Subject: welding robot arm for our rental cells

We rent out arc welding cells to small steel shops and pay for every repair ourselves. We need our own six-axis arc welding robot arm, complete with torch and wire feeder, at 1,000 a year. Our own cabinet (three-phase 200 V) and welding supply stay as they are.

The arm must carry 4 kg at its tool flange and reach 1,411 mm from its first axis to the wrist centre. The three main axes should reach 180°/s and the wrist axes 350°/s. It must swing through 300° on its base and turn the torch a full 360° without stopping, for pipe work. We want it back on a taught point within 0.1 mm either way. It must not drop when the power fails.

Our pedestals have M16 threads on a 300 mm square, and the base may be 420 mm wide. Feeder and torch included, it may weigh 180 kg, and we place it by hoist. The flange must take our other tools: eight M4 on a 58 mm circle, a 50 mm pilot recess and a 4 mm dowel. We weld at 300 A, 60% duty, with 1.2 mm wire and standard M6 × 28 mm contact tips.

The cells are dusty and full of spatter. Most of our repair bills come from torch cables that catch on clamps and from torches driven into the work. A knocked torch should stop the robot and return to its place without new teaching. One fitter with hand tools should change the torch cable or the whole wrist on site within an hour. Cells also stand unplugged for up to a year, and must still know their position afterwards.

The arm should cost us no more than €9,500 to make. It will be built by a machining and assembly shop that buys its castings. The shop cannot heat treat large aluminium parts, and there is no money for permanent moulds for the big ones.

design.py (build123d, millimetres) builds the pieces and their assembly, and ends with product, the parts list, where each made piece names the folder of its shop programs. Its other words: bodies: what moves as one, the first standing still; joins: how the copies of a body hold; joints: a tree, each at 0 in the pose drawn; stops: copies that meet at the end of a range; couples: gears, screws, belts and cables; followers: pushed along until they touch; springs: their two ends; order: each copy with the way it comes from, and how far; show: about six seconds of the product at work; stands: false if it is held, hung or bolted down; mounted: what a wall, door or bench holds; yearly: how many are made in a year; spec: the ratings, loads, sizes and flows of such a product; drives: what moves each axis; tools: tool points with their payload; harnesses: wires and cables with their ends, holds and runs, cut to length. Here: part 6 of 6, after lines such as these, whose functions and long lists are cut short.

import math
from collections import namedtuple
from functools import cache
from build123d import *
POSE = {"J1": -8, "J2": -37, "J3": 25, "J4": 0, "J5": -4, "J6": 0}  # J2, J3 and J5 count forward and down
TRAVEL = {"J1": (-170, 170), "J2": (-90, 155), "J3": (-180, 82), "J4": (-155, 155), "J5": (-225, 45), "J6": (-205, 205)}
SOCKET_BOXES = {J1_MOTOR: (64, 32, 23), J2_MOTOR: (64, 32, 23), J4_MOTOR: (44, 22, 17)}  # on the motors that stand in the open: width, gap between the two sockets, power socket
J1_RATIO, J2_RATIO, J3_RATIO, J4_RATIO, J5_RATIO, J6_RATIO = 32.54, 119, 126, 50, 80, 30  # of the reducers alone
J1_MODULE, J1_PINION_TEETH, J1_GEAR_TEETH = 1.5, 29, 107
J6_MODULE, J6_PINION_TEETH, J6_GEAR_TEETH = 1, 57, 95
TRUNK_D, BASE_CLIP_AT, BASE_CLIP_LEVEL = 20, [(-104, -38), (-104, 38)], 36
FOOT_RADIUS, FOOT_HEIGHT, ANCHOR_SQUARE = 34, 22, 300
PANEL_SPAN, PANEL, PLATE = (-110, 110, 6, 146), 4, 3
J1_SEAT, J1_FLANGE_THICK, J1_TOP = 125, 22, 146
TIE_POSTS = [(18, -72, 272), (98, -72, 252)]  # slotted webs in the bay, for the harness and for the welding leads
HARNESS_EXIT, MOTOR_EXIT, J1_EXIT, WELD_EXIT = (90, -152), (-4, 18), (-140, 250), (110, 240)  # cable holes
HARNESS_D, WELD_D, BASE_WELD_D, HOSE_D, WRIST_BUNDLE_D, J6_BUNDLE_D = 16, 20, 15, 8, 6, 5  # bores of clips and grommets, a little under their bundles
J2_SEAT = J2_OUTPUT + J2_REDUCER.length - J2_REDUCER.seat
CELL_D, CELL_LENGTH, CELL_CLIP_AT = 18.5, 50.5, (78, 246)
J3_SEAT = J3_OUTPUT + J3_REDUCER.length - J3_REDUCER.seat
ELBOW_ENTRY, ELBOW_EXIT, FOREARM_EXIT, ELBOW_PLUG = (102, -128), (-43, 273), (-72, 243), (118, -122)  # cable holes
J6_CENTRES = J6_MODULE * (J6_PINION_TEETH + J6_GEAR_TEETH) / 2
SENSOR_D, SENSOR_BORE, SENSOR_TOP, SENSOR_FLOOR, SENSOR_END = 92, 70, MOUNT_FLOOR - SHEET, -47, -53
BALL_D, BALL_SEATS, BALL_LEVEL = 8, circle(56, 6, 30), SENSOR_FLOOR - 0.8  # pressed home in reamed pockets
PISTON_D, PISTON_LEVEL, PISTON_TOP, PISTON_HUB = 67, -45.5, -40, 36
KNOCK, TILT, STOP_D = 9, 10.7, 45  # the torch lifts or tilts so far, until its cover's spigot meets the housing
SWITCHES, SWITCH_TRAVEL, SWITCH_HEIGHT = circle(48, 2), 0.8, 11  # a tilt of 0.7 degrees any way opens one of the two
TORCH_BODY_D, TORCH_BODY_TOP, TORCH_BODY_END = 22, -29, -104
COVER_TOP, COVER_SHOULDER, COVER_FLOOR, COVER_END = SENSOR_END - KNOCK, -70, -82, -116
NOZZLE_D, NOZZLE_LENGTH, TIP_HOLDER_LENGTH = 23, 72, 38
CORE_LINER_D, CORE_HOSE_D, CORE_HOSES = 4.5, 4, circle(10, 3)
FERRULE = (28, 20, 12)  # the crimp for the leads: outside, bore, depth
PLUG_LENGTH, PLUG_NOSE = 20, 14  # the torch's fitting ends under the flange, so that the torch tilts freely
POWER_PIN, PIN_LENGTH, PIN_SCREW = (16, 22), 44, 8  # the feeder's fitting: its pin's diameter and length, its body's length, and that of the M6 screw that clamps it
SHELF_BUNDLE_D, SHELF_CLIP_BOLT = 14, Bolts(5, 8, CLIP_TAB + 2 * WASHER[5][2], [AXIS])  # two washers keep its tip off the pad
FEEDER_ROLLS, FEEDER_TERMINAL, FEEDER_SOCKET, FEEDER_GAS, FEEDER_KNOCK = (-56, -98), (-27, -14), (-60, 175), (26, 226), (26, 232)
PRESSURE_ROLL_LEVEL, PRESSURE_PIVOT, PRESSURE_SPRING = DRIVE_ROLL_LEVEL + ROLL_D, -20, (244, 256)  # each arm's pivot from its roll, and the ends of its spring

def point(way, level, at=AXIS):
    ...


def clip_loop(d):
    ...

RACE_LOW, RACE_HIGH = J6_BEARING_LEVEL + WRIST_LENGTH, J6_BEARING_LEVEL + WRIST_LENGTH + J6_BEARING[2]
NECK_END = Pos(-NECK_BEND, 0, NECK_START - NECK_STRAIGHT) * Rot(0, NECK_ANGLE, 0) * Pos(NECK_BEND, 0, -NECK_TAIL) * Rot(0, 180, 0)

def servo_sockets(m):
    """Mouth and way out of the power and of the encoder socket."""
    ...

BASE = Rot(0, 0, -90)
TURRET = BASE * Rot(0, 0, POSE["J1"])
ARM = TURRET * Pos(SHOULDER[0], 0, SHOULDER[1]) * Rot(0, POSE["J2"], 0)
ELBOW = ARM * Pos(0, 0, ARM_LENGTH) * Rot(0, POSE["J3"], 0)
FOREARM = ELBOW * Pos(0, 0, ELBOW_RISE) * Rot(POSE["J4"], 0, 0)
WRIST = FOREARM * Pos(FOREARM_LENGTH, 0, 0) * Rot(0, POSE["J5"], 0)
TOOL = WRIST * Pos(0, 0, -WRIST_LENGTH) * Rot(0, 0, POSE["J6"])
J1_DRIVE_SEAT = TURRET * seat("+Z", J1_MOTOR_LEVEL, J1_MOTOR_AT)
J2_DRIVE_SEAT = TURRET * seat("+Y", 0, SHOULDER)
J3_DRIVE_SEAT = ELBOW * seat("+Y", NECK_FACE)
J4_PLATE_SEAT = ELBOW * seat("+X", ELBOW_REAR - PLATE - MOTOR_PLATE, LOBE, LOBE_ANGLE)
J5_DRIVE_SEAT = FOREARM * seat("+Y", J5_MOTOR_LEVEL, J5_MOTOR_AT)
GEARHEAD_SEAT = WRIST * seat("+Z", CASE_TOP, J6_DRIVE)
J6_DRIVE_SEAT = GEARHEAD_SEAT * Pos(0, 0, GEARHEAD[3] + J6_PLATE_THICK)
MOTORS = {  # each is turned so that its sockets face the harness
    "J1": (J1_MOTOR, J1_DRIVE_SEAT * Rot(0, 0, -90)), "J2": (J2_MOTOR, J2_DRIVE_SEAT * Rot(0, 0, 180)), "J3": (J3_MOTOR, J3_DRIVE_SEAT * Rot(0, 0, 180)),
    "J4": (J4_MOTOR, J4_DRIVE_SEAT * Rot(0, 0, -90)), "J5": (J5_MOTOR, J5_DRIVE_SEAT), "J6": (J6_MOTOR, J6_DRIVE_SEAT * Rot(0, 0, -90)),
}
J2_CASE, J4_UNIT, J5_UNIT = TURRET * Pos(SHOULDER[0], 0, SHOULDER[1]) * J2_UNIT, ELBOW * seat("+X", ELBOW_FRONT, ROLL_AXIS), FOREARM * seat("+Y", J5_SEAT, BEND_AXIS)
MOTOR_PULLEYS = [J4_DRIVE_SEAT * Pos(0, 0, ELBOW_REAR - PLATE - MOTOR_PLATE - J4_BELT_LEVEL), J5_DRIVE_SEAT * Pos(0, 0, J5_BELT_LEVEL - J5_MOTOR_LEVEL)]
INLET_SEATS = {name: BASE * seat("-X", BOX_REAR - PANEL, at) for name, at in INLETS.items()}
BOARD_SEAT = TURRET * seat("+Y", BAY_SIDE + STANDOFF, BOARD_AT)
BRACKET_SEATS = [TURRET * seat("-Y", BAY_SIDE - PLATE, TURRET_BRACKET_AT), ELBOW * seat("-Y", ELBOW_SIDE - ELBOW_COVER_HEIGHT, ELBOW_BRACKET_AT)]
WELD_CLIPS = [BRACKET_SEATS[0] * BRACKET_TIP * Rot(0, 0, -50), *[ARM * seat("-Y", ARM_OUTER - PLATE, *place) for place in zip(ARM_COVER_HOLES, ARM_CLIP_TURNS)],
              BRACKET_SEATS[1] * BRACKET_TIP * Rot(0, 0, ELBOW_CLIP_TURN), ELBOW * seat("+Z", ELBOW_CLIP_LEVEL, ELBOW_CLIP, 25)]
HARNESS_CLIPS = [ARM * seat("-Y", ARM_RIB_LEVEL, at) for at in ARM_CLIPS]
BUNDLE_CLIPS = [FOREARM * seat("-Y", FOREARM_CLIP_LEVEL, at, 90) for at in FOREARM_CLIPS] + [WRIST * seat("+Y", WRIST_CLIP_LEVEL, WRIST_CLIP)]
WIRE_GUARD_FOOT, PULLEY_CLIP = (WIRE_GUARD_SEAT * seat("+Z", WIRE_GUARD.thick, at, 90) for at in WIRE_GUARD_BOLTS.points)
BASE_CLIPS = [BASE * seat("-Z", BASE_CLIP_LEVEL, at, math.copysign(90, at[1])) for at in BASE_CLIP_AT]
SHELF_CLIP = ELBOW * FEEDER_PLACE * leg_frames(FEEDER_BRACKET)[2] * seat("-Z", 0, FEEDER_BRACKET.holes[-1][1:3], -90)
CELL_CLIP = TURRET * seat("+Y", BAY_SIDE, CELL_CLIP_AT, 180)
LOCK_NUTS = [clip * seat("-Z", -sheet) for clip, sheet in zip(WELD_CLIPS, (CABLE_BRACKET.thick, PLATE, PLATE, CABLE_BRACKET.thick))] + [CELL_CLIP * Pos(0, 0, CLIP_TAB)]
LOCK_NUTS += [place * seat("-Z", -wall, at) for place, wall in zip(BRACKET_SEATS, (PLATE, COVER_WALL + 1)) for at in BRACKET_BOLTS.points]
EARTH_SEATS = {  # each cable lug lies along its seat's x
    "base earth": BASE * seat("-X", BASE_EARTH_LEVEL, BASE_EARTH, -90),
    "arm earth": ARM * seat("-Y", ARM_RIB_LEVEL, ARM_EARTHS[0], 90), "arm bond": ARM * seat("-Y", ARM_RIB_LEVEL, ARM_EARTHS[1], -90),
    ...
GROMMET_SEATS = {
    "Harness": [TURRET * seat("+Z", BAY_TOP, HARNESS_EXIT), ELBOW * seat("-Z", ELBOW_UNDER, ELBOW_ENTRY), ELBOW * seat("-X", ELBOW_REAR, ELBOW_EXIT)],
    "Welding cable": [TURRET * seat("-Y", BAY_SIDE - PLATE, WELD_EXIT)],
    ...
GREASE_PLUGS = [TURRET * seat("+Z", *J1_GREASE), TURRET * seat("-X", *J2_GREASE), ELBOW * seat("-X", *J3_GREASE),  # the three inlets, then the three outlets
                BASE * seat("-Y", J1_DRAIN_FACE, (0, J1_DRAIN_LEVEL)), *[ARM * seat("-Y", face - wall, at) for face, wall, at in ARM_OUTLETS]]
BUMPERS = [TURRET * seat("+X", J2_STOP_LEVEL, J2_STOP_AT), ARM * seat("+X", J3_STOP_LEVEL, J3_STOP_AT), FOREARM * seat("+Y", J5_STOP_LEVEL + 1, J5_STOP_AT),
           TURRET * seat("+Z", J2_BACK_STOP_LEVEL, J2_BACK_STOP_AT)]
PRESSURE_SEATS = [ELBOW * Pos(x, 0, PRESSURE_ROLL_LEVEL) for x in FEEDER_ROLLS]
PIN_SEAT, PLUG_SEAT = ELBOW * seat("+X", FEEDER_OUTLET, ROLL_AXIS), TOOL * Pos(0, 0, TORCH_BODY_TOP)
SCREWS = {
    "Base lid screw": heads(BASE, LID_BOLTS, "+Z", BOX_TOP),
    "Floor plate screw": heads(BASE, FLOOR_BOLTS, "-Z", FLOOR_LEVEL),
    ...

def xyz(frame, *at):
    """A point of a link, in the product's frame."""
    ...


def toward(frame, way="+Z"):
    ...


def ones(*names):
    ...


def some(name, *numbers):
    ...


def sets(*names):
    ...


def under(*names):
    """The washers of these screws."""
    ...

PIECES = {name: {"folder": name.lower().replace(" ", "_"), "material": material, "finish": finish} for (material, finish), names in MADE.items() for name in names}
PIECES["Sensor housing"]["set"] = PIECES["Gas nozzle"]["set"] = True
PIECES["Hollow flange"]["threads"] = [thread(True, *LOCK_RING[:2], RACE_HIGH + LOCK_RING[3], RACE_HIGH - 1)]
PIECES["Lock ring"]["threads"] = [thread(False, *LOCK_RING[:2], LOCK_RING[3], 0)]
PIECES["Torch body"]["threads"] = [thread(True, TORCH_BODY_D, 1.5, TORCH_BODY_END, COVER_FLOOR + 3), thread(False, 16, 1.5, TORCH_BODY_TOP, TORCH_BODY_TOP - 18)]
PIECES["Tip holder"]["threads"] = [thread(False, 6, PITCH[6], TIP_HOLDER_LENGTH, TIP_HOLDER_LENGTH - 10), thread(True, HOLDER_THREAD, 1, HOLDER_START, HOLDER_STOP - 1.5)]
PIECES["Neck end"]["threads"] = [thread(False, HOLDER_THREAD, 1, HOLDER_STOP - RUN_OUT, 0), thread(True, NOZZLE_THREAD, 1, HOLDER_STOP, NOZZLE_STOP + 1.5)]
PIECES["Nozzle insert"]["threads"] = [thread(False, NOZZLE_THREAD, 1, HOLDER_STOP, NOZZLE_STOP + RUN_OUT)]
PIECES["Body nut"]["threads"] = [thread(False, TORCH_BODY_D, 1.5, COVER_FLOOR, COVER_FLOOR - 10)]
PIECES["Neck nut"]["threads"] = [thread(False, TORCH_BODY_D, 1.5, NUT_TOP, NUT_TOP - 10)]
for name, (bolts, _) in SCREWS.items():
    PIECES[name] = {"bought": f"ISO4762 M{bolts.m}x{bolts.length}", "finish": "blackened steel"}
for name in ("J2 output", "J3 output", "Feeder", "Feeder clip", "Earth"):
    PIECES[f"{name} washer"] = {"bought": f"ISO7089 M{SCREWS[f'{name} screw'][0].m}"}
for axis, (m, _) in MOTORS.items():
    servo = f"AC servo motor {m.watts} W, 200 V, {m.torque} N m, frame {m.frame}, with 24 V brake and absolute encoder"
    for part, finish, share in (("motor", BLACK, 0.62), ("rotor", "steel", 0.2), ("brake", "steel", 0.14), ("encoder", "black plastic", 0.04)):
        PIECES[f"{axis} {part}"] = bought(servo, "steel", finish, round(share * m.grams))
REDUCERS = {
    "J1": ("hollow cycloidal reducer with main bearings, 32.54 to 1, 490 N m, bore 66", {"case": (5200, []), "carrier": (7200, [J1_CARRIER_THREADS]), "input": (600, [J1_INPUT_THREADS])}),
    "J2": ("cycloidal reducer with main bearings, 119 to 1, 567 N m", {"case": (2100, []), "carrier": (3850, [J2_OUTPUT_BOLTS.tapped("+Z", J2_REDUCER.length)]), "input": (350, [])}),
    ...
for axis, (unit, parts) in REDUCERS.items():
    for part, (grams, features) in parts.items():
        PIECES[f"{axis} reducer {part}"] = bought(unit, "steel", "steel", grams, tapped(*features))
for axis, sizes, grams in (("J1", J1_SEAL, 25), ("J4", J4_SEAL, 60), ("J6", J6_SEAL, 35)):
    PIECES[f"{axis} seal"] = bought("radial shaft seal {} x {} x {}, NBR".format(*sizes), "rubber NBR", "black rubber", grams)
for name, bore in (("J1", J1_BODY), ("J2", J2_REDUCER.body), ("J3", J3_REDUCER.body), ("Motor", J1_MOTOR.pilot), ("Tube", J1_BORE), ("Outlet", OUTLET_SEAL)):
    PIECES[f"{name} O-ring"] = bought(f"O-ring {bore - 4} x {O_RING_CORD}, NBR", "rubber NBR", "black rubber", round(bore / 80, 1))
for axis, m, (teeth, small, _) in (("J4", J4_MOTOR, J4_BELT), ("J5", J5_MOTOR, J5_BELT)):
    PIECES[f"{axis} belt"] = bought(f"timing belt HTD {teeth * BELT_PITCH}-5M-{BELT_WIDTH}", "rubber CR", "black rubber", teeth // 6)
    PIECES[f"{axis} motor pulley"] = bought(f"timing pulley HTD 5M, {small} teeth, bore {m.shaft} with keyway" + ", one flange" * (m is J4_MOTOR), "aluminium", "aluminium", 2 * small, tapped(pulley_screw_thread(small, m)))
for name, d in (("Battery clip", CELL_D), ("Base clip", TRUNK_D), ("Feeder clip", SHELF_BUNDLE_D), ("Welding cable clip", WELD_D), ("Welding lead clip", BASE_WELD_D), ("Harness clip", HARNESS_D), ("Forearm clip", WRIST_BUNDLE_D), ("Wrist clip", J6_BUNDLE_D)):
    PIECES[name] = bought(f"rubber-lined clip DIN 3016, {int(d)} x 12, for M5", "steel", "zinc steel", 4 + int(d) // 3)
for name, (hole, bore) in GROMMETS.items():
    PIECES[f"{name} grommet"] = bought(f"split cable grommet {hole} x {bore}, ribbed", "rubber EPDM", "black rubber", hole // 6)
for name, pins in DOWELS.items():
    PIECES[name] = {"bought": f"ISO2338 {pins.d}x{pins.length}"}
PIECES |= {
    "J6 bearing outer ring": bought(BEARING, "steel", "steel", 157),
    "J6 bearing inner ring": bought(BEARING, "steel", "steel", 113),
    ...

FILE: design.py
# ---------------------------------------------------------------- what moves
def stator(axis):
    return ones(f"{axis} motor", f"{axis} brake", f"{axis} encoder")


def grease(*numbers):
    return some("Grease plug", *numbers) + some("Sealing ring", *numbers)


def earth(*numbers):
    return some("Earth screw", *numbers) + some("Earth washer", *numbers)


BALLS = some("Sensor ball", *range(1, len(BALL_SEATS) + 1))
BODIES = {
    "base": ones("Base"),
    "turret": ones("Turret", "J1 reducer case", "J1 O-ring", "J1 seal", "J2 reducer case", "J2 O-ring", "Bay cover", "Battery board", "Battery clip", "Battery", "Cable bracket", "Welding cable clip") + some("Eye bolt", 1, 2, 3) + some("Bumper", 1, 4)
    + stator("J1") + stator("J2") + some("Motor O-ring", 1, 2) + some("Standoff", 1, 2, 3, 4) + ones("Harness grommet", "Welding cable grommet", "Hose grommet") + some("Motor lead grommet", 1, 2) + grease(1, 2)
    + some("Clip bolt", 1, 5) + some("Lock nut", 1, 5, 6, 7) + sets("J1 case screw", "J1 motor screw", "J2 case screw", "J2 motor screw", "Bay cover screw", "Board screw", "Turret bracket screw"),
    "lower arm": ones("Lower arm", "J2 reducer carrier", "J3 reducer carrier", "Arm cover") + some("Harness clip", 1, 2) + some("Clip screw", 1, 2) + some("Welding cable clip", 2, 3) + some("Clip bolt", 2, 3) + some("Lock nut", 2, 3)
    + ["Bumper-2"] + earth(2, 3) + grease(5, 6) + some("Outlet O-ring", 2, 3) + sets("J2 output screw", "J3 output screw", "Arm cover screw") + under("J2 output screw", "J3 output screw"),
    "elbow": ones("Elbow housing", "J3 reducer case", "J3 O-ring", "Elbow cover", "Blanking plug", "J4 reducer case", "J4 ring", "J4 seal", "J4 belt", "Belt cover", "J4 liner", "J4 motor plate", "Feeder bracket", "Wire feeder")
    + ones("Motor spacer", "Feeder pad", "Feeder guard", "Power pin", "Pin set screw", "Grease nipple", "Forearm lead grommet") + some("Pressure spring", 1, 2) + sets("Guard screw", "Ring vent screw", "Elbow lug screw")
    + stator("J3") + stator("J4") + some("Feeder roll", 1, 2) + some("Harness grommet", 2, 3) + grease(3) + earth(4, 5) + ["Gauge plug-1", "Motor O-ring-3", "Cable bracket-2", "Feeder clip-1", "Clip screw-8", "Clip bolt-4"]
    + some("Welding cable clip", 4, 5) + some("Lock nut", 4, 8, 9) + some("Feeder insulator", 1, 2, 3, 4) + under("Feeder screw") + some("Feeder clip washer", 1, 2) + sets("Feeder bracket screw", "Feeder screw", "Feeder clip screw")
    + sets("J3 case screw", "J3 motor screw", "J4 case screw", "J4 ring screw", "J4 plate screw", "J4 motor screw", "J4 liner screw", "Belt cover screw", "Elbow cover screw", "Elbow bracket screw"),
    "forearm": ones("Forearm", "J4 reducer output", "J4 hub", "J4 dowel", "Forearm cover", "Nose cover", "Cable guide", "Guide set screw", "J5 reducer case", "J5 belt", "J5 motor plate", "Forearm clip", "Wrist clip") + stator("J5")
    + ones("Wire guard", "Bell mouth") + some("Clip screw", 3, 4) + ["Bumper-3", "Wrist clip-3"] + earth(6, 7)
    + sets("Wire guard screw", "J4 output screw", "Forearm screw", "Forearm cover screw", "Nose cover screw", "J5 case screw", "J5 plate screw", "J5 motor screw"),
    "wrist": ones("Wrist body", "J5 reducer output", "J5 liner", "Wrist cover", "Cable collar", "J6 bearing outer ring", "Clamp ring", "Gear lid", "J6 seal", "J6 reducer case", "J6 motor plate", "Motor cap") + stator("J6") + ["Wrist clip-2", "Clip screw-5"]
    + ones("J5 dowel", "Cable boot", "Mesh set screw", "Cap grommet") + some("Gear lid dowel", 1, 2) + earth(8)
    + sets("Grease screw", "J5 output screw", "J5 liner screw", "Wrist cover screw", "Collar screw", "Clamp ring screw", "Gear lid screw", "Gearhead screw", "J6 plate screw", "J6 motor screw", "Motor cap screw"),
    "flange": ones("Hollow flange", "J6 bearing inner ring", "Lock ring", "Dowel", "Torch mount", "Sensor housing", "Sensor lid", "Sensor dowel", "Guide pin", "Sensor spring") + BALLS + sets("Tool screw", "Sensor screw", "Sensor lid screw"),
    "torch": ones("Sensor piston", "Insulating bush", "Torch body", "Body nut", "Torch plug", "Torch cover", "Sensor boot", "Neck nut", "Nut grip", "Neck collar", "Neck O-ring", "Neck liner", "Torch neck", "Neck sleeve", "Neck jacket")
    + ones("Neck end", "Tip holder", "Contact tip", "Nozzle insert", "Nozzle insulator", "Spatter guard", "Gas nozzle") + [f"{name}-{n}" for name in ("Knock switch", "Switch nut", "Torch key", "Neck pin") for n in (1, 2)],
    **{f"pressure arm {n}": [f"Pressure arm-{n}", f"Feeder roll-{n + 2}"] for n in (1, 2)},
    "plunger 1": ["Knock plunger-1"],
    "plunger 2": ["Knock plunger-2"],
    "J1 input": ones("J1 reducer input", "J1 gear") + sets("J1 gear screw"),
    "J1 rotor": ones("J1 rotor", "J1 pinion", "Pinion set screw"),
    "J2 rotor": ones("J2 rotor", "J2 reducer input"),
    "J3 rotor": ones("J3 rotor", "J3 reducer input"),
    "J4 input": ones("J4 reducer input", "J4 pulley") + sets("J4 pulley screw"),
    "J4 rotor": ones("J4 rotor", "J4 motor pulley", "Pulley set screw"),
    "J5 input": ones("J5 reducer input", "J5 pulley") + sets("J5 pulley screw"),
    "J5 rotor": ones("J5 rotor", "J5 motor pulley") + ["Pulley set screw-2"],
    "J6 pinion": ones("J6 reducer output", "J6 pinion", "End washer", "J6 pinion screw"),
    "J6 rotor": ones("J6 rotor", "J6 reducer input"),
}
# axis: the link that carries it, the link that it moves, its frame and way; rated and peak torque, N m; degrees a second
# A torque is the motor's through its gearing (cycloidal 80%, a belt or gear pair 98%, the J6 gearbox 70%, the J4 and J5 units 85% of what their drag leaves),
# or the reducer's own if that is less. J4 has 36 N m so, and keeps the rest for cold grease.
AXES = {
    "J1": ("base", "turret", TURRET, "+Z", 245, 660, 210), "J2": ("turret", "lower arm", ARM * Pos(0, J2_SEAT, 0), "+Y", 540, 1029, 210),
    "J3": ("lower arm", "elbow", ELBOW * Pos(0, J3_SEAT, 0), "+Y", 245, 612, 210), "J4": ("elbow", "forearm", J4_UNIT, "+Z", 22, 66, 420),
    "J5": ("forearm", "wrist", J5_UNIT, "+Z", 19.7, 43, 420), "J6": ("wrist", "flange", TOOL * Pos(0, 0, RACE_LOW), "+Z", 3.7, 7.5, 600),
}
SHAFTS = {
    "J1 input": ("turret", TURRET * Pos(0, 0, J1_TOP)), "J1 rotor": ("turret", J1_DRIVE_SEAT), "J2 rotor": ("turret", J2_DRIVE_SEAT), "J3 rotor": ("elbow", J3_DRIVE_SEAT),
    "J4 input": ("elbow", J4_UNIT), "J4 rotor": ("elbow", J4_PLATE_SEAT), "J5 input": ("forearm", J5_UNIT), "J5 rotor": ("forearm", J5_DRIVE_SEAT),
    "J6 pinion": ("wrist", GEARHEAD_SEAT), "J6 rotor": ("wrist", J6_DRIVE_SEAT),
}
JOINTS = [{"name": name, "type": "hinge", "on": on, "moves": moves, "at": xyz(frame), "axis": toward(frame, way), "range": [end - POSE[name] for end in TRAVEL[name]]} for name, (on, moves, frame, way, *_) in AXES.items()]
JOINTS += [{"name": name, "type": "hinge", "on": on, "moves": name, "at": xyz(frame), "axis": toward(frame)} for name, (on, frame) in SHAFTS.items()]
# The torch lifts, or tilts over any two of its balls; here over the two that a knock on the tip picks.
JOINTS += [{"name": "knock", "type": "turn-slide", "on": "flange", "moves": "torch", "at": xyz(TOOL, BALL_SEATS[0][0], 0, BALL_LEVEL), "axis": toward(TOOL), "about": toward(TOOL, "+Y"), "range": {"slide": [0, KNOCK], "turn": [0, TILT]}}]
JOINTS += [{"name": f"pressure arm {n}", "type": "hinge", "on": "elbow", "moves": f"pressure arm {n}", "at": xyz(place, PRESSURE_PIVOT, 14, 0), "axis": toward(place, "-Y"), "range": [0, 3]} for n, place in enumerate(PRESSURE_SEATS, 1)]
JOINTS += [{"name": f"plunger {n}", "type": "slide", "on": "torch", "moves": f"plunger {n}", "at": xyz(TOOL, *at, PISTON_LEVEL), "axis": toward(TOOL), "range": [-SWITCH_TRAVEL, 2 - SWITCH_TRAVEL]} for n, at in enumerate(SWITCHES, 1)]
COUPLES = [
    {"follows": "J1 input", "drive": "J1", "ratio": -J1_RATIO, "between": ones("J1 reducer input", "J1 reducer carrier"), "unit": True},
    {"follows": "J1 rotor", "drive": "J1 input", "ratio": -J1_GEAR_TEETH / J1_PINION_TEETH, "between": ones("J1 pinion", "J1 gear")},
    {"follows": "J2 rotor", "drive": "J2", "ratio": J2_RATIO, "between": ones("J2 reducer input", "J2 reducer carrier"), "unit": True},
    {"follows": "J3 rotor", "drive": "J3", "ratio": -J3_RATIO, "between": ones("J3 reducer input", "J3 reducer carrier"), "unit": True},
    {"follows": "J4 input", "drive": "J4", "ratio": -J4_RATIO, "between": ones("J4 reducer input", "J4 reducer output"), "unit": True},
    {"follows": "J4 rotor", "drive": "J4 input", "between": ones("J4 motor pulley", "J4 pulley"), "belt": "J4 belt-1"},
    {"follows": "J5 input", "drive": "J5", "ratio": -J5_RATIO, "between": ones("J5 reducer input", "J5 reducer output"), "unit": True},
    {"follows": "J5 rotor", "drive": "J5 input", "between": ones("J5 motor pulley", "J5 pulley"), "belt": "J5 belt-1"},
    {"follows": "J6 pinion", "drive": "J6", "ratio": -J6_GEAR_TEETH / J6_PINION_TEETH, "between": ones("J6 pinion", "Hollow flange")},
    {"follows": "J6 rotor", "drive": "J6 pinion", "ratio": -J6_RATIO, "between": ones("J6 reducer input", "J6 reducer output"), "unit": True},
]
# The gear rooms are filled with grease; the gear lid, the gearhead's flange and the J4 ring go on with liquid gasket; neither is listed
JOINS = [
    [*ones("Battery", "Battery clip"), "clamp"], [*ones("J1 seal", "Turret"), "press"], [*ones("J4 seal", "J4 ring"), "press"], [*ones("J6 seal", "Gear lid"), "press"],
    *[[*ones(*pair), "press"] for pair in (("Dowel", "Hollow flange"), ("Sensor dowel", "Sensor housing"), ("Guide pin", "Sensor housing"), ("J4 dowel", "J4 reducer output"), ("J5 dowel", "J5 reducer output"))],
    *[[f"{pin}-{n}", f"{holder}-1", "press"] for pin, holder in (("Gear lid dowel", "Wrist body"), ("Neck pin", "Neck collar")) for n in (1, 2)],
    *[[key, "Sensor piston-1", "glue"] for key in some("Torch key", 1, 2)],
    *[[ball, "Sensor housing-1", "stake"] for ball in BALLS],
    *[[*ones(*pair), "press"] for pair in (("J1 liner", "J1 tube"), ("Neck nut", "Nut grip"), ("Nozzle insert", "Nozzle insulator"))], [*ones("Gas nozzle", "Nozzle insulator"), "crimp"],
    *[[*ones(*pair), "press"] for pair in (("Sensor boot", "Torch cover"), ("Cable boot", "Cable collar"))], [*ones("Bell mouth", "Wire guard"), "snap"],
    [*ones("Neck collar", "Torch neck"), "solder"], [*ones("Neck end", "Torch neck"), "crimp"],  # the collar is silver-soldered by induction on the bare tube; the end is swaged on, which spares the sleeve
    *[[bush, "Turret-1", "press"] for bush in ("Harness grommet-1", "Motor lead grommet-1", "Motor lead grommet-2", "Hose grommet-1")], [*ones("Welding cable grommet", "Bay cover"), "press"],
    *[[bush, "Elbow housing-1", "press"] for bush in ("Harness grommet-2", "Harness grommet-3", "Forearm lead grommet-1", "Blanking plug-1")],
]


# ---------------------------------------------------------------- order of assembly
def put(copies, frame=None, way="+Z", travel=40):
    copies = [copies] if isinstance(copies, str) else copies
    return {"put": copies, "from": toward(frame, way), "travel": travel} if frame else {"put": copies}


def tighten(name, *numbers):
    bolts, places = SCREWS[name]
    return put(some(name, *numbers) or sets(name), places[numbers[0] - 1 if numbers else 0], travel=bolts.length + 150)


def plugged(*numbers):
    return [put(f"{name}-{n}", GREASE_PLUGS[n - 1], travel=20) for n in numbers for name in ("Sealing ring", "Grease plug")]


def locked(*numbers):
    return put(some("Lock nut", *numbers), LOCK_NUTS[numbers[0] - 1], travel=15)


def weld_clip(n):
    return [put(f"Welding cable clip-{n}", WELD_CLIPS[n - 1]), tighten("Clip bolt", n), locked(n)]


def group(name, *steps):
    return {"group": name, "steps": list(steps)}


def motor(axis):
    return stator(axis) + ones(f"{axis} rotor")


def reducer(axis):
    return ones(*[f"{axis} reducer {part}" for part in REDUCERS[axis][1]])


ORDER = [
    group("J1 reducer", put(reducer("J1")), put("J1 O-ring-1", TURRET), put("Outlet O-ring-1", BASE, "-Z"), put("J1 gear-1", TURRET), tighten("J1 gear screw")),
    group("turret", put("Turret-1"), put("J1 seal-1", TURRET, "-Z", 80), put("@J1 reducer", TURRET, "-Z", 80), tighten("J1 case screw")),
    group("J1 tube", put("J1 tube-1"), put("J1 liner-1", BASE, travel=140), put("Tube O-ring-1", BASE, travel=130)),
    put("Base-1"), put("J1 stop-1", BASE, travel=80), put("@turret", BASE, travel=120), tighten("J1 carrier screw"), put("@J1 tube", BASE, "-Z", 200), tighten("J1 tube screw"),
    *plugged(1, 2, 4), put("Bumper-1", BUMPERS[0]), put(["Bumper-4", *some("Eye bolt", 1, 2, 3)], TURRET),
    put(["Harness grommet-1", "Motor lead grommet-2"], TURRET), put(ones("Motor lead grommet", "Hose grommet"), TURRET, "-X"),
    group("J1 motor", put(motor("J1")), put("Motor O-ring-1", TURRET, "-Z", 70), put("J1 pinion-1", TURRET, "-Z", 60), put("Pinion set screw-1", TURRET, "+X", 80)),
    put("@J1 motor", TURRET, travel=120), tighten("J1 motor screw"),
    group("J2 reducer", put(reducer("J2")), put("J2 O-ring-1", TURRET, "+Y")), put("@J2 reducer", TURRET, "-Y", 200), tighten("J2 case screw"),
    group("J2 motor", put(motor("J2")), put("Motor O-ring-2", TURRET, "-Y", 70)), put("@J2 motor", TURRET, "+Y", 220), tighten("J2 motor screw"),

    group("lower arm", put("Lower arm-1"), put(some("Outlet O-ring", 2, 3), ARM, "+Y"), *plugged(5, 6)),
    put("@lower arm", ARM, "-Y", 120), put(under("J2 output screw"), ARM, "-Y", 80), tighten("J2 output screw"), put("Bumper-2", BUMPERS[1]),
    group("J3 reducer", put(reducer("J3")), put("J3 O-ring-1", ELBOW, "+Y")),
    group("J4 reducer", put(reducer("J4")), put("J4 pulley-1", ELBOW, "-X"), tighten("J4 pulley screw")),
    group("J4 ring", put("J4 ring-1"), put("J4 seal-1", ELBOW, "-X", 50), put("Grease nipple-1", J4_UNIT, "+X"), tighten("Ring vent screw")),
    group("J4 motor", put("J4 motor plate-1"), put(motor("J4"), ELBOW, "-X"), tighten("J4 motor screw"), put("J4 motor pulley-1", ELBOW, "+X"), put("Pulley set screw-1", MOTOR_PULLEYS[0], "+X", 60)),
    group("elbow", put("Elbow housing-1"), put("@J3 reducer", ELBOW, "-Y", 160), tighten("J3 case screw"), put("@J4 reducer", ELBOW, "+X", 90), tighten("J4 case screw"),
          put("J4 dowel-1", ELBOW, "+X"), put("J4 hub-1", ELBOW, "+X"), tighten("J4 output screw"), put("@J4 ring", ELBOW, "+X", 60), tighten("J4 ring screw"),
          put("J4 belt-1", ELBOW, "-X"), put("Motor spacer-1", ELBOW, "-X"), put("@J4 motor", ELBOW, "-X", 60), tighten("J4 plate screw"), put("Belt cover-1", ELBOW, "-X"), tighten("Belt cover screw"),
          put("J4 liner-1", ELBOW, "-X", 150), tighten("J4 liner screw"), *plugged(3), put("Gauge plug-1", ELBOW, "+X"),
          put("Harness grommet-2", ELBOW, "-Z"), put(["Harness grommet-3", "Forearm lead grommet-1"], ELBOW, "-X"), tighten("Elbow lug screw"), put("Blanking plug-1", ELBOW)),
    put("@elbow", ELBOW, "+Y", 120), put(under("J3 output screw"), ARM, "-Y", 80), tighten("J3 output screw"),
    group("J3 motor", put(motor("J3")), put("Motor O-ring-3", ELBOW, "-Y", 70)), put("@J3 motor", ELBOW, "+Y", 160), tighten("J3 motor screw"),
    put("Forearm-1", FOREARM, "+X"), tighten("Forearm screw"), put("Cable guide-1", FOREARM, "+X", 140), put("Guide set screw-1", FOREARM, "+Y"), put("Bumper-3", BUMPERS[2]),
    put(ones("Forearm clip", "Wrist clip"), FOREARM, "-Y", 60), tighten("Clip screw", 3, 4),
    group("J5 reducer", put(reducer("J5")), put("J5 pulley-1", FOREARM, "-Y"), tighten("J5 pulley screw")), put("@J5 reducer", FOREARM, "+Y", 70), tighten("J5 case screw"), put("J5 dowel-1", FOREARM, "+Y"),
    group("J5 motor", put("J5 motor plate-1"), put(motor("J5"), FOREARM, "+Y"), tighten("J5 motor screw"), put("J5 motor pulley-1", FOREARM, "-Y"), put("Pulley set screw-2", MOTOR_PULLEYS[1], "+X", 60)),
    put("@J5 motor", FOREARM, "-Y", 110), {"put": ["J5 belt-1"], "in_place": "threaded"}, tighten("J5 plate screw"),  # the belt passes under the bridge between the two covers
    group("flange", put("Hollow flange-1"), put("Clamp ring-1", TOOL), put(ones("J6 bearing inner ring", "J6 bearing outer ring"), TOOL), put("Lock ring-1", TOOL), put("Dowel-1", TOOL, "-Z")),
    group("gear lid", put("Gear lid-1"), put("J6 seal-1", WRIST)),
    group("wrist", put("Wrist body-1"), put("J5 liner-1", WRIST, "+Y", 110), tighten("J5 liner screw"), put("Cable collar-1", WRIST, travel=10), tighten("Collar screw"), put("Cable boot-1", WRIST, travel=20),
          put("@flange", WRIST, "-Z", 60), tighten("Clamp ring screw"), put(reducer("J6"), WRIST), put("J6 pinion-1", WRIST, "-Z"), put("End washer-1", WRIST, "-Z"), tighten("J6 pinion screw"),
          put("Mesh set screw-1", WRIST, "-X"), tighten("Gearhead screw"), put(some("Gear lid dowel", 1, 2), WRIST, "-Z"), put("@gear lid", WRIST, "-Z"), tighten("Gear lid screw"), tighten("Grease screw", 1, 2), tighten("Grease screw", 3),
          put("J6 motor plate-1", WRIST), tighten("J6 plate screw"), put(motor("J6"), WRIST), tighten("J6 motor screw"), put("Wrist clip-2", WRIST, "+Y"), tighten("Clip screw", 5)),
    put("@wrist", WRIST, "+Y", 90), tighten("J5 output screw"),
    group("wire guard", put("Wire guard-1"), put("Bell mouth-1", FOREARM, "-Y")), put("@wire guard", FOREARM, "-Y"), put("Wrist clip-3", FOREARM, "-Y"), tighten("Wire guard screw"),
    group("feeder", put("Feeder bracket-1"), put("Feeder pad-1", ELBOW), put(["Wire feeder-1", *some("Pressure arm", 1, 2), *some("Pressure spring", 1, 2)], ELBOW), put(some("Feeder insulator", 1, 2, 3, 4), ELBOW, "-Z"),
          put(under("Feeder screw"), ELBOW, "-Z"), tighten("Feeder screw"), put("Feeder clip-1", SHELF_CLIP), *[put(f"Feeder clip washer-{n}", SHELF_CLIP) for n in (1, 2)], tighten("Feeder clip screw"),
          put(some("Feeder roll", 1, 2), ELBOW, "-Y"), put(some("Feeder roll", 3, 4), ELBOW, "-Y"), put("Feeder guard-1", ELBOW, "-Y"), tighten("Guard screw")),
    put("@feeder", ELBOW), tighten("Feeder bracket screw"),
    put(ones("Base clip", "Welding lead clip"), BASE, "-Z"), tighten("Clip screw", 6, 7), put(some("Harness clip", 1, 2), ARM, "-Y", 60), tighten("Clip screw", 1, 2),
    *[step for n, place in enumerate(EARTH_SEATS.values(), 1) for step in (put(f"Earth washer-{n}", place), tighten("Earth screw", n))],
    group("connector plate", put("Connector plate-1"), put(ones("Power inlet", "Signal inlet", "Welding inlet", "Gas inlet"), BASE, "-X"), tighten("Inlet screw"), put(ones("Welding inlet nut", "Gas inlet nut"), BASE, "+X")),
    put("@connector plate", BASE, "-X"), tighten("Connector plate screw"),
    group("bay cover", put("Bay cover-1"), put(some("Standoff", 1, 2, 3, 4), BOARD_SEAT), put("Battery board-1", BOARD_SEAT), tighten("Board screw"),
          put("Battery clip-1", CELL_CLIP), put("Battery-1", TURRET, travel=90), tighten("Clip bolt", 5), locked(5), put("Welding cable grommet-1", TURRET, "-Y"),
          put("Cable bracket-1", BRACKET_SEATS[0]), tighten("Turret bracket screw"), locked(6, 7)),
    put("@bay cover", TURRET, "-Y", 60), tighten("Bay cover screw"), *weld_clip(1),
    group("arm cover", put("Arm cover-1"), *weld_clip(2), *weld_clip(3)), put("@arm cover", ARM, "-Y"), tighten("Arm cover screw"),
    group("elbow cover", put("Elbow cover-1"), put("Cable bracket-2", BRACKET_SEATS[1]), tighten("Elbow bracket screw"), locked(8, 9)),
    put("@elbow cover", ELBOW, "-Y"), tighten("Elbow cover screw"), *weld_clip(4), put("Welding cable clip-5", WELD_CLIPS[4]), tighten("Clip screw", 8),
    put("Forearm cover-1", FOREARM, "-Y"), tighten("Forearm cover screw"), put("Nose cover-1", FOREARM, "-Y"), tighten("Nose cover screw"),
    put("Wrist cover-1", WRIST, "+Y", 100), tighten("Wrist cover screw"),
    group("motor cap", put("Motor cap-1"), put("Cap grommet-1", WRIST, "-Z")), put("@motor cap", WRIST, travel=130), tighten("Motor cap screw"),
    put("Base lid-1", BASE), tighten("Base lid screw"), put("Floor plate-1", BASE, "-Z"), tighten("Floor plate screw"),
    put("Torch mount-1", TOOL, "-Z"), tighten("Tool screw"),
    *[group(f"switch {n}", put([f"Knock switch-{n}", f"Knock plunger-{n}"]), put(f"Switch nut-{n}", TOOL, "-Z")) for n in (1, 2)],
    group("piston", put("Sensor piston-1"), put("Insulating bush-1", TOOL), put("Torch body-1", TOOL, travel=100), put("Torch key-1", TOOL, "+Y"), put("Torch key-2", TOOL, "-Y"),
          put("@switch 1", TOOL), put("@switch 2", TOOL), put("Torch plug-1", TOOL)),
    group("torch cover", put("Torch cover-1"), put("Sensor boot-1", TOOL)),
    group("sensor", put("Sensor housing-1"), put([*BALLS, *ones("Guide pin", "Sensor dowel")], TOOL, travel=60), put("@piston", TOOL, travel=120), put("Sensor spring-1", TOOL, travel=80),
          put("Sensor lid-1", TOOL), tighten("Sensor lid screw"), put("@torch cover", TOOL, "-Z", 80), put("Body nut-1", TOOL, "-Z")),  # it is shut and tried on the bench
    put("@sensor", TOOL, "-Z", 60), tighten("Sensor screw"), put("Neck O-ring-1", TOOL, "-Z"),
    put("Power pin-1", ELBOW, "+X", 30), put("Pin set screw-1", ELBOW, "-Y", 15),  # clamped with J4 and J6 in the middle of their travel
    group("neck nut", put("Nut grip-1"), put("Neck nut-1", TOOL)),
    group("nozzle", put("Nozzle insulator-1"), put("Nozzle insert-1", TOOL * NECK_END), put("Spatter guard-1", TOOL * NECK_END), put("Gas nozzle-1", TOOL * NECK_END)),
    group("conductor", put("Torch neck-1"), put("Neck collar-1", TOOL)),
    group("neck", put("@conductor"), put(some("Neck pin", 1, 2), TOOL), {"put": ["@neck nut"], "along": "Torch neck-1"},
          {"put": ["Neck sleeve-1"], "along": "Torch neck-1"}, {"put": ["Neck jacket-1"], "along": "Neck sleeve-1"},  # they are slid on straight, and the three tubes are bent as one
          put("Neck end-1", TOOL * NECK_END), put("Tip holder-1", TOOL * NECK_END),
          {"put": ["Neck liner-1"], "in_place": "threaded"}, put("Contact tip-1", TOOL * NECK_END), put("@nozzle", TOOL * NECK_END, travel=100)),
    put("@neck", TOOL, "-Z", 110),
]

# ---------------------------------------------------------------- wiring
# The cabinet holds the amplifiers, the brake outputs and the stop circuit, which cuts the amplifiers and drops the brakes.
# Rails: 200 V three-phase from six amplifiers (J1 and J3 5 A, J2 9 A, J4 2.7 A, J5 and J6 0.9 A, three times that at peak) and 24 V 3 A for the brakes, by the power inlet;
#   5 V 0.6 A for the encoders, 24 V 3 A for the feeder and its gas valve, and 24 V 20 mA for the knock switches, by the signal inlet;
#   3.6 V 0.2 mA from the cell, through the battery board, for the encoders at rest; 300 A at 60% duty from the welding supply, by the welding inlet.
# Each motor has U, V, W, earth and its brake pair from the power inlet, a 5 V pair and a screened data pair from the signal inlet, whose screen has a pin
#   in every plug and is earthed in the cabinet, and a pair from the battery board. The feeder's encoder has the same.
# The two knock switches, in series, reach the stop circuit through the torch cable's control pair, their own socket on the feeder, and the signal inlet.
# The base and the lower arm have earth wires from the inlet, and a bonding wire bridges each of J3, J4 and J5 from stud to stud: under 0.04 ohm from the wrist to the inlet.
# The cabinet fuses each rail, and the battery board the cell.
# All that twists in a hollow axis is fine-stranded and thin, and lies loose and greased in a sleeve: J1 asks 740 degrees a metre of it, J5 1,350 and the torch cable 400.
# Plug pairs in the elbow's cable box and under the forearm's cover let the forearm and the wrist come off with their own harnesses.
MOTOR_WIRES = {  # motor and brake wire, and their amps
    "J1": ("AWG16 flex", "AWG22 flex", 5, 0.7), "J2": ("AWG14 flex", "AWG22 flex", 9, 0.7), "J3": ("AWG16 flex", "AWG22 flex", 5, 0.7),
    "J4": ("AWG20 flex", "AWG22 flex", 2.7, 0.3), "J5": ("AWG24 PTFE flex", "AWG24 PTFE flex", 0.9, 0.3), "J6": ("AWG26 PTFE flex", "AWG26 PTFE flex", 0.9, 0.3),
}
ARM_CABLE, WRIST_CABLE = ("AWG26 PFA twinax, screened, torsion", 2.6), ("AWG30 PFA twinax, screened, torsion", 1.4)  # an encoder's data pair, up to the elbow and beyond it
ENCODER_SUPPLY = (("5V", "red"), ("0V", "black"))
ENCODER_CORES = (("SD+", "blue", 0.01), ("SD-", "white", 0.01), ("SCREEN", "green", 0))
FEEDER_WIRES = (("FEED+", "AWG20 flex red", 1.9), ("FEED-", "AWG20 flex black", 1.9), ("VALVE+", "AWG24 flex violet", 0.2), ("VALVE-", "AWG24 flex grey", 0.2))
KNOCK_WIRES = (("KNOCK+", "AWG24 flex pink", 0.02), ("KNOCK-", "AWG24 flex grey", 0.02))
EARTH_WIRE, BOND_WIRE = "2.5 mm2 PTFE flex 600 V green-yellow", "1.5 mm2 PTFE flex 600 V green-yellow"  # the thinner one passes J5
# The power inlet's pins 1 to 4 bear 40 A, 5 to 24 bear 16 A and 25 to 36 bear 10 A; 37 and 38 are its frame's earth terminals.
POWER_PINS = {"J2": 0, "J1": 6, "J3": 12, "J4": 18, "J5": 24, "J6": 30}  # each motor's six follow this one
WELD_AMPS, WELD_LEADS, WELD_LEAD = 232, 12, "6 mm2 PTFE flex black"  # 300 A at 60% duty, shared by thin leads through J1 and in the torch cable; each set is crimped as one at its ends


def end(copy, by, frame, at=(0, 0, 0), way="+Z", **more):
    return {"on": copy, "by": by, "at": xyz(frame, *at), "out": toward(frame, way), **more}


def passing(frame, at, along, **more):
    """A breakout or a tie; along is a vector in the link's frame."""
    return {"at": xyz(frame, *at), "along": [round(b - a, 3) for a, b in zip(xyz(frame), xyz(frame, *Vector(along).normalized()))], **more}


def clipped(copy, place, d, way="+Z"):
    return {"by": copy, "at": xyz(place * clip_loop(d)), "along": toward(place * clip_loop(d), way)}


def gripped(kind, n, way="+Z"):
    place = GROMMET_SEATS[kind][n - 1]
    return {"by": f"{kind} grommet-{n}", "at": xyz(place, 0, 0, -2), "along": toward(place, way)}


def led(frame, *points):
    return [xyz(frame, *at) for at in points]


def lugs(*names):
    return {name: end(f"Earth screw-{n}", "ring M5", place, way="+X", row=toward(place)) for n, (name, place) in enumerate(EARTH_SEATS.items(), 1) if name in names}


def tied(n, side, d):
    """A bundle that is tied to one side of a post in the turret's bay."""
    x, y, z = TIE_POSTS[n]
    return passing(TURRET, (x + side * (3.5 + d / 2), y, z), (0, -1, 0), tie="Turret-1")


def motor_ends(*axes):
    ends = {}
    for axis in axes:
        m, place = MOTORS[axis]
        plugs = (f"M{SOCKET_BOXES[m][2]} 6", "M12 8") if m in SOCKET_BOXES else ("Nano-Fit 2x3", "JST GH 7")
        for kind, plug, (at, out) in zip(("power", "encoder"), plugs, servo_sockets(m)):
            ends[f"{axis} {kind}"] = end(f"{axis} motor-1", plug, place, at, out, row=toward(place, "+Y"), fitted_in_place=m in SOCKET_BOXES, keyed="by the length of its branch")
    return ends


def tails(axis, *lengths):
    """The sleeved runs from a breakout to a motor's two plugs."""
    return [{"via": [axis, length, f"{axis} {kind}"], "cover": "sleeve"} for kind, length in zip(("power", "encoder"), lengths)]


def inline(pair, side, mate=None):
    """One side's halves of a power and a signal plug pair."""
    copy, frame, way, plugs = PLUG_PAIRS[pair]
    return {f"{pair} {kind}": end(copy, plug, frame, at, side + way, row=toward(frame, row), **({"mates": f"{mate}.{pair} {kind}"} if mate else {})) for kind, (plug, at, row) in zip(("power", "signal"), plugs)}


def motor_wires(axis, start, finish):
    """From one plug to another, each with the pin that the six wires follow."""
    size, thin, amps, brake_amps = MOTOR_WIRES[axis]
    power = [("U", size, "red", amps), ("V", size, "white", amps), ("W", size, "black", amps), ("PE", size, "green-yellow", 0), ("BRAKE+", thin, "yellow", brake_amps), ("BRAKE-", thin, "blue", brake_amps)]
    return [[f"{axis}_{net}", *[f"{plug}.{first + pin}" for plug, first in (start, finish)], f"{gauge} 600 V {colour}", load] for pin, (net, gauge, colour, load) in enumerate(power, 1)]


def supply_wires(axis, start, finish):
    return [[f"{axis}_{net}", *[f"{plug}.{first + pin}" for plug, first in (start, finish)], f"AWG26 PTFE flex {colour}", 0.08] for pin, (net, colour) in enumerate(ENCODER_SUPPLY, 1)]


def battery_wires(axis, start, finish):
    return [[net, *[f"{plug}.{first + pin}" for plug, first in (start, finish)], f"AWG28 PTFE flex {colour}", 0.001] for pin, net, colour in ((1, f"BAT{axis[1]}", "orange"), (2, "GND", "brown"))]


def encoder_cable(axis, start, finish, size=ARM_CABLE):
    kind, d = size
    cores = [[f"{axis}_{net}", str(start[1] + pin), str(finish[1] + pin), colour, amps] for pin, (net, colour, amps) in enumerate(ENCODER_CORES, len(ENCODER_SUPPLY) + 1)]
    return {"kind": kind, "d": d, "from": start[0], "to": finish[0], "cores": cores}


PLUG_PAIRS = {  # the link, its frame and the plugs' axis; each pair lies against a wall, with its row along it
    "forearm": ("Elbow housing-1", ELBOW, "Z", [("Micro-Fit 2x6", (72.5, -130, 215), "+Y"), ("Micro-Fit 2x7", (84, -109.5, 215), "+X")]),
    "wrist": ("Forearm-1", FOREARM, "X", [("Micro-Fit 2x3", (412, -87.5, 4), "+Z"), ("Micro-Fit 2x4", (412, -88, 20), "+Z")]),
}
POWER_ENDS = {axis: (f"{axis} power", 0) for axis in MOTORS} | {"J5": ("forearm power", 0), "J6": ("forearm power", 6)}
SIGNAL_ENDS = {axis: (f"{axis} encoder", 0) for axis in MOTORS} | {"J5": ("forearm signal", 0), "J6": ("forearm signal", 7)}
ENCODER_ENDS = SIGNAL_ENDS | {"FEED": ("feeder", 6)}
ARM_HARNESS = {
    "name": "Motor and encoder harness", "after": "@connector plate",
    "ends": {
        "power": end("Connector plate-1", "heavy-duty 38", INLET_SEATS["power"], (0, 0, -12), "-Z", drawn="Power inlet-1", amps=10),
        "signal": end("Connector plate-1", "heavy-duty 42", INLET_SEATS["signal"], (0, 0, -12), "-Z", drawn="Signal inlet-1", amps=10),
        "board": {"board": "Battery board-1", "ref": "J2"},
        "feeder": end("Wire feeder-1", "M17 12", ELBOW, point("+Y", 50, FEEDER_SOCKET), "+Y", exit=toward(ELBOW, "-X"), fitted_in_place=True, keyed="by the length of its branch"),
        **motor_ends("J1", "J2", "J3", "J4"), **inline("forearm", "-"), **lugs("base earth", "arm earth", "arm bond", "elbow earth"),
    },
    "holds": {
        "base": clipped("Base clip-1", BASE_CLIPS[0], TRUNK_D),
        "bay": tied(0, -1, TRUNK_D),
        "J1": passing(TURRET, (-102, -196, 256), (-0.3, 0.2, 1)),
        "J2": passing(TURRET, (-30, 92, 415), (0.4, 0.6, 0.6)),
        "turret": gripped("Harness", 1),
        "arm low": clipped("Harness clip-1", HARNESS_CLIPS[0], HARNESS_D),
        "arm high": clipped("Harness clip-2", HARNESS_CLIPS[1], HARNESS_D),
        "elbow": gripped("Harness", 2, "-Z"),
        "back": gripped("Harness", 3),
        "shelf": clipped("Feeder clip-1", SHELF_CLIP, SHELF_BUNDLE_D, "-Z"),
        "J3": passing(ELBOW, (-192, 70, 34), (0, 0.4, -1)),
        "J4": passing(MOTORS["J4"][1], (41, 0, 175), (0, 0, -1)),
        "box": passing(ELBOW, (*ELBOW_ENTRY, 135), (0, 0, 1)),
    },
    "runs": [
        {"via": ["power", 170, "base"], "cover": "braid"}, {"via": ["signal", 165, "base"], "cover": "braid"},
        ["power", 100, *led(BASE, (-222, -42, 84)), "base earth"], ["arm low", 90, *led(ARM, (14, -140, 256)), "arm earth"],
        ["arm bond", 90, *led(ARM, (14, -140, 374)), "arm high"], ["box", 65, *led(ELBOW, (114, -118, 162)), "elbow earth"],
        {"via": ["base", 388, *led(BASE, (-40, -16, 24), (0, -10, 70), (-6, -6, 190)), *led(TURRET, (-4, -14, 250)), "bay"], "cover": "sleeve"},
        ["bay", 140, *led(TURRET, (40, -125, 280)), "board"],
        {"via": ["bay", 195, *led(TURRET, (-10, -136, 250), (-34, -140, 250), (-75, -160, 245)), "J1"], "cover": "sleeve"}, *tails("J1", 62, 85),
        {"via": ["bay", 475, *led(TURRET, (45, -125, 240), (75, -80, 230), (45, 0, 235), (-4, 18, 290), (-4, 18, 320)), "J2"], "cover": "sleeve"}, *tails("J2", 46, 85),
        {"via": ["bay", 170, *led(TURRET, (55, -140, 240)), "turret"], "cover": "braid"},
        {"via": ["turret", 410, *led(TURRET, (140, -160, 370)), *led(ARM, (20, -160, 30)), "arm low", 201, "arm high", 345, *led(ARM, (-20, -150, 560)), "elbow"], "cover": "sleeve"},
        {"via": ["elbow", 43, "box", 200, *led(ELBOW, (112, -120, 178), (116, -96, 216), (116, -62, 256)), "back"], "cover": "sleeve"}, ["box", 85, "forearm power"], ["box", 85, "forearm signal"],
        {"via": ["back", 245, *led(ELBOW, (25, -46, 245), (5, -54, 180), (-25, -58, 136)), "shelf"], "cover": "sleeve"},
        {"via": ["shelf", 285, *led(ELBOW, (-140, -20, 116), (-165, 30, 140), (-135, 70, 170)), "feeder"], "cover": "sleeve"},
        {"via": ["shelf", 230, *led(ELBOW, (-160, 0, 100)), "J3"], "cover": "sleeve"}, *tails("J3", 80, 75),
        {"via": ["shelf", 240, *led(ELBOW, (-140, -15, 112), (-165, 40, 102)), "J4"], "cover": "sleeve"}, *tails("J4", 49, 61),
    ],
    "wires": [wire for k, (axis, (plug, first)) in enumerate(SIGNAL_ENDS.items()) for wire in motor_wires(axis, ("power", POWER_PINS[axis]), POWER_ENDS[axis]) + battery_wires(axis, ("board", 2 * k), (plug, first + 5))]
    + [wire for k, (axis, plug) in enumerate(ENCODER_ENDS.items()) for wire in supply_wires(axis, ("signal", 5 * k), plug)]
    + [[net, f"signal.{35 + pin}", f"feeder.{4 + pin}", wire, amps] for pin, (net, wire, amps) in enumerate(KNOCK_WIRES, 1)]
    + [[net, f"signal.{38 + pin}", f"feeder.{pin}", wire, amps] for pin, (net, wire, amps) in enumerate(FEEDER_WIRES, 1)]
    + [["PE", f"power.{pin}", f"{link} earth.1", EARTH_WIRE, 0] for pin, link in ((37, "base"), (38, "arm"))] + [["PE", "arm bond.1", "elbow earth.1", EARTH_WIRE, 0]],
    "cables": [encoder_cable(axis, ("signal", 5 * k), plug) for k, (axis, plug) in enumerate(ENCODER_ENDS.items())],
}
FOREARM_HARNESS = {
    "name": "Forearm harness", "after": "@connector plate",
    "ends": {**inline("forearm", "+", ARM_HARNESS["name"]), **inline("wrist", "-"), **motor_ends("J5"), **lugs("elbow bond", "forearm earth")},
    "holds": {
        "box": passing(ELBOW, (92, -126, 258), (0.5, 0, 1)),
        "back": gripped("Forearm lead", 1),
        "forearm": clipped("Forearm clip-1", BUNDLE_CLIPS[0], WRIST_BUNDLE_D, "-Z"),
        "J5": passing(FOREARM, (325, -85, -33), (-1, 0.2, 0)),
    },
    "runs": [
        ["forearm power", 45, "box"], ["forearm signal", 42, "box"], ["elbow bond", 56, "box"], ["forearm", 80, "forearm earth"],
        {"via": ["box", 170, *led(ELBOW, (114, -128, 272), (128, -130, 245), (112, -112, 220), (104, -85, 236)), "back"], "cover": "braid"},
        {"via": ["back", 435, *led(ELBOW, (28, -48, 228), (70, -13, 208)), *led(FOREARM, (195, -13, 6), (229, -36, 21), (250, -70, 23)), "forearm"], "cover": "braid"},
        ["forearm", 125, *led(FOREARM, (368, -96, -4)), "J5"], ["J5", 38, "J5 power"], ["J5", 33, "J5 encoder"], ["forearm", 84, "wrist power"], ["forearm", 90, "wrist signal"],
    ],
    "wires": motor_wires("J5", POWER_ENDS["J5"], ("J5 power", 0)) + battery_wires("J5", ("forearm signal", 5), ("J5 encoder", 5))
    + motor_wires("J6", POWER_ENDS["J6"], ("wrist power", 0)) + battery_wires("J6", ("forearm signal", 12), ("wrist signal", 5))
    + supply_wires("J5", SIGNAL_ENDS["J5"], ("J5 encoder", 0)) + supply_wires("J6", SIGNAL_ENDS["J6"], ("wrist signal", 0)) + [["PE", "elbow bond.1", "forearm earth.1", EARTH_WIRE, 0]],
    "cables": [encoder_cable("J5", SIGNAL_ENDS["J5"], ("J5 encoder", 0), WRIST_CABLE), encoder_cable("J6", SIGNAL_ENDS["J6"], ("wrist signal", 0), WRIST_CABLE)],
}
WRIST_HARNESS = {
    "name": "Wrist harness", "after": "@connector plate",
    "ends": {**inline("wrist", "+", FOREARM_HARNESS["name"]), **motor_ends("J6"), **lugs("forearm bond", "wrist earth")},
    "holds": {
        "tip": clipped("Wrist clip-1", BUNDLE_CLIPS[1], J6_BUNDLE_D, "-Z"),
        "pulley": clipped("Wrist clip-3", PULLEY_CLIP, J6_BUNDLE_D, "-Z"),
        "wrist": clipped("Wrist clip-2", BUNDLE_CLIPS[2], J6_BUNDLE_D),
        "J6": passing(WRIST, (-J6_CENTRES, -29, -92), (0, 0, 1)),
    },
    "runs": [
        ["wrist power", 55, "tip"], ["wrist signal", 65, "tip"], ["J6", 26, "J6 power"], ["J6", 29, "J6 encoder"], ["forearm bond", 48, "tip"], ["wrist", 40, "wrist earth"],
        {"via": ["tip", 110, "pulley", 225, *led(FOREARM, (618, -128.5, 0), (640, -112, 0), (640, -45, 0)), *led(WRIST, (2, -29, -18)), "wrist", 150,
                 *led(WRIST, (-4, -36, -120), (-24, -27, -130), (-50, -29, -116)), "J6"], "cover": "sleeve"},
    ],
    "wires": motor_wires("J6", ("wrist power", 0), ("J6 power", 0)) + battery_wires("J6", ("wrist signal", 5), ("J6 encoder", 5))
    + supply_wires("J6", ("wrist signal", 0), ("J6 encoder", 0)) + [["PE", "forearm bond.1", "wrist earth.1", BOND_WIRE, 0]],
    "cables": [encoder_cable("J6", ("wrist signal", 0), ("J6 encoder", 0), WRIST_CABLE)],
}
WELDING_CABLE = {
    "name": "Welding cable", "after": "@connector plate",
    "ends": {
        "inlet": end("Welding inlet-1", "ferrule", INLET_SEATS["weld"], (0, 0, -PANEL - 14), "-Z", amps=350, mm2=70),
        "joint": passing(TURRET, (WELD_EXIT[0], -118, 248), (0, -1, 0), by="splice", body="turret"),  # a crimped butt splice in heat shrink
        "feeder": end("Wire feeder-1", "screw", ELBOW, (*FEEDER_TERMINAL, 240), amps=350, mm2=70),
    },
    "holds": {
        "base": clipped("Welding lead clip-1", BASE_CLIPS[1], BASE_WELD_D),
        "bay": tied(1, 1, BASE_WELD_D),
        **{f"clip {n}": clipped(f"Welding cable clip-{n}", clip, WELD_D) for n, clip in enumerate(WELD_CLIPS, 1)},
    },
    "runs": [
        {"via": ["inlet", 155, "base", 455, *led(BASE, (-40, 20, 28), (6, 12, 80), (8, 12, 190)), *led(TURRET, (30, 14, 262), (90, -10, 272)), "bay", 46, "joint", 134, *led(TURRET, (110, -182, 240)), "clip 1"], "cover": "sleeve"},
        {"via": ["clip 1", 440, *led(TURRET, (120, -304, 331), (120, -314, 392), (110, -280, 459)), "clip 2"], "cover": "pink conduit 15"},
        {"via": ["clip 2", 133, "clip 3", 470, *led(ARM, (-10, -230, 560)), "clip 4", 295, *led(ELBOW, (118, -184, 265), (124, -150, 322)), "clip 5", 210, *led(ELBOW, (50, -18, 320), (-15, -14, 295)), "feeder"], "cover": "conduit 15"},
    ],
    "wires": [["WELD", "inlet.1", "joint.1", WELD_LEAD, WELD_AMPS / WELD_LEADS]] * WELD_LEADS + [["WELD", "joint.1", "feeder.1", "70 mm2 silicone black", WELD_AMPS]],
}
GAS_HOSE = {
    "name": "Gas hose", "after": "@connector plate",
    "ends": {"inlet": end("Gas inlet-1", "fitting", INLET_SEATS["gas"], (0, 0, -PANEL - 14), "-Z"), "valve": end("Wire feeder-1", "fitting", ELBOW, point("-X", -154, FEEDER_GAS), "-X")},
    "holds": {"turret": gripped("Hose", 1)},
    "runs": [["inlet", 688, *led(BASE, (-200, 58, 80), (-150, 60, 45), (-70, 50, 35), (-16, 14, 70), (-16, 14, 190)), *led(TURRET, (20, 22, 250), (85, 45, 295), (85, 92, 318)), "turret",
              1300, *led(TURRET, (-270, 80, 420), (-500, 45, 565), (-520, 55, 870)), "valve"]],
    "cables": [{"kind": "blue PU hose 8x5", "d": HOSE_D, "from": "inlet", "to": "valve"}],
}
TORCH_CABLE = {  # a coaxial torsion cable: its whole length takes the turns of J4 and J6
    "name": "Torch cable", "after": "Power pin-1",
    "ends": {name: end(copy, "mould", place, (0, 0, PLUG_LENGTH - FERRULE[2])) for name, copy, place in (("feeder", "Power pin-1", PIN_SEAT), ("torch", "Torch plug-1", PLUG_SEAT))},
    "runs": [{"via": ["feeder", 958, *led(FOREARM, (100, 4, 0), (240, 0, 2), (389, 2, 50), (508, 8, 78), (597, 10, 58), (638, 4, -14)), *led(WRIST, (0, 0, -100)), "torch"], "cover": "sleeve"}],
    "wires": [["WELD", "feeder.1", "torch.1", WELD_LEAD, WELD_AMPS / WELD_LEADS]] * WELD_LEADS
    + [[net, f"feeder.{pin}", f"torch.{pin}", wire, amps] for pin, (net, wire, amps) in enumerate(KNOCK_WIRES, 2)],
    "cables": [{"kind": kind, "d": d, "from": "feeder", "to": "torch"} for kind, d in [("black wire liner hose 4.5x2", CORE_LINER_D)] + [("black gas hose 4x2.5", CORE_HOSE_D)] * len(CORE_HOSES)],
}
SMALL_LEADS = [
    {"name": "Battery lead", "after": "Battery-1",
     "ends": {"cell": end("Battery-1", "lead", CELL_CLIP * clip_loop(CELL_D), (0, 0, CELL_LENGTH / 2)), "board": {"board": "Battery board-1", "ref": "J1"}},
     "runs": [{"via": ["cell", 75, "board"], "cover": "twisted"}],
     "wires": [["CELL", "cell.1", "board.1", "AWG26 red", 0.001], ["GND", "cell.2", "board.2", "AWG26 black", 0.001]]},
    {"name": "Knock switch lead", "after": "Torch plug-1",
     "ends": {**{f"switch {n}": end(f"Knock switch-{n}", "lead", TOOL, (x, 3, PISTON_TOP + SWITCH_HEIGHT - 2), "+Y") for n, (x, _) in enumerate(SWITCHES, 1)}, "plug": end("Torch plug-1", "spring", TOOL, (0, FERRULE[0] / 2, TORCH_BODY_TOP + 4), "+Y")},
     "holds": {"fork": passing(TOOL, (0, 25, TORCH_BODY_TOP + 4), (0, -1, 0))},
     "runs": [["switch 1", 35, "fork"], ["switch 2", 35, "fork"], ["fork", 10, "plug"]],
     "wires": [["KNOCK+", "switch 1.1", "plug.1", "AWG28 PTFE pink", 0.02], ["KNOCK", "switch 1.2", "switch 2.1", "AWG28 PTFE white", 0.02], ["KNOCK-", "switch 2.2", "plug.2", "AWG28 PTFE grey", 0.02]]},
    {"name": "Control lead", "after": "Pin set screw-1",  # the torch cable's control pair, out of the side of the power pin
     "ends": {"pin": end("Power pin-1", "lead", PIN_SEAT, (0, FERRULE[0] / 2, PIN_LENGTH - 8), "+Y"), "feeder": end("Wire feeder-1", "M8 3", ELBOW, point("+X", -15, FEEDER_KNOCK), "+X")},
     "runs": [{"via": ["pin", 70, "feeder"], "cover": "sleeve"}],
     "wires": [[net, f"pin.{pin}", f"feeder.{pin}", wire, amps] for pin, (net, wire, amps) in enumerate(KNOCK_WIRES, 1)]},
]

# ---------------------------------------------------------------- at work: a straight fillet weld, then one round a pipe; J1 to J6 at each taught point
STRAIGHT_SEAM = [(-28.2, 39.0, 3.8, 8.5, -26.3, 28.2), (-20.7, 33.3, 12.8, 10.0, -30.8, 20.7), (-12.5, 29.4, 18.5, 11.6, -34.0, 12.5), (-3.7, 27.6, 21.1, 13.1, -36.1, 3.7)]
OVER_PIPE = (2.0, -5.6, 46.6, 20.9, -37.6, -122.0)
PIPE_SEAM = [(1.3, 9.4, 47.1, 33.2, -43.3, -121.3), (4.5, 21.4, 29.5, 15.1, -40.0, -82.5), (10.2, 33.0, 12.1, 7.5, -33.9, -46.2), (18.5, 40.0, 1.1, 2.0, -29.2, -12.5),
             (27.5, 38.9, 2.8, -3.3, -29.9, 20.5), (35.3, 30.5, 16.0, -9.0, -35.4, 54.7), (40.2, 18.3, 33.8, -17.8, -41.2, 91.8)]


def go(angles, seconds, **more):
    return {"move": {axis: angle - POSE[axis] for axis, angle in zip(POSE, angles)}, "seconds": seconds, **more}

product = {
    "name": "Six-axis arc welding robot",
    "yearly": 1000,
    "pieces": PIECES,
    "bodies": BODIES,
    "joins": JOINS,
    "joints": JOINTS,
    "couples": COUPLES,
    "stops": [{"joint": f"knock.{move}", "at": at, "between": between} for move, end in (("slide", KNOCK), ("turn", TILT))
              for at, between in ((0, ["Sensor piston-1", "Sensor ball-3"]), (end, ones("Torch cover", "Sensor housing")))]
    + [{"joint": f"pressure arm {n}", "at": 0, "between": some("Feeder roll", n + 2, n)} for n in (1, 2)],
    "followers": [{"joint": f"plunger {n}", "between": [f"Knock plunger-{n}", "Sensor housing-1"], "toward": -1} for n in (1, 2)],
    "springs": [{"copy": "Sensor spring-1", "from": ["flange", xyz(TOOL, 0, 0, SENSOR_TOP)], "to": ["torch", xyz(TOOL, 0, 0, PISTON_TOP)]},
                {"copy": "Sensor boot-1", "from": ["torch", xyz(TOOL, 0, 0, COVER_SHOULDER)], "to": ["flange", xyz(TOOL, 0, 0, SENSOR_END)]}]  # the bellows is squeezed end to end too
    + [{"copy": f"Pressure spring-{n}", "from": ["elbow", xyz(ELBOW, x, -3, PRESSURE_SPRING[1])], "to": [f"pressure arm {n}", xyz(ELBOW, x, -3, PRESSURE_SPRING[0])]} for n, x in enumerate(FEEDER_ROLLS, 1)],
    "drives": [{"joint": axis, "by": ones(f"{axis} motor", f"{axis} rotor"), "rated": rated, "peak": peak, "speed": speed, "brake": True} for axis, (*_, rated, peak, speed) in AXES.items()],
    "tools": [{"on": "Hollow flange-1", "at": xyz(TOOL), "payload_kg": 4}],
    "harnesses": [ARM_HARNESS, FOREARM_HARNESS, WRIST_HARNESS, WELDING_CABLE, GAS_HOSE, TORCH_CABLE, *SMALL_LEADS],
    "order": ORDER,
    "show": [
        go(STRAIGHT_SEAM[0], 1.2), *[go(angles, 0.5, steady=True) for angles in STRAIGHT_SEAM[1:]],
        go(OVER_PIPE, 0.8), go(PIPE_SEAM[0], 0.4), *[go(angles, 0.3, steady=True) for angles in PIPE_SEAM[1:]], go(POSE.values(), 1.1),
    ],
    "stands": False,
    "mounted": ["Base-1"],
    "spec": {
        "grams": 159000,
        "mates": [["Hollow flange-1", "PCD 58"], ["Base-1", f"holes {ANCHOR_SQUARE}"]],
        "flows": [{"of": "argon", "bar": 0.2, "in": xyz(PLUG_SEAT, *CORE_HOSES[0], 4), "out": xyz(TOOL * NECK_END, 6, 0, NOZZLE_LENGTH - 20), "bore": 1}],
    },
}
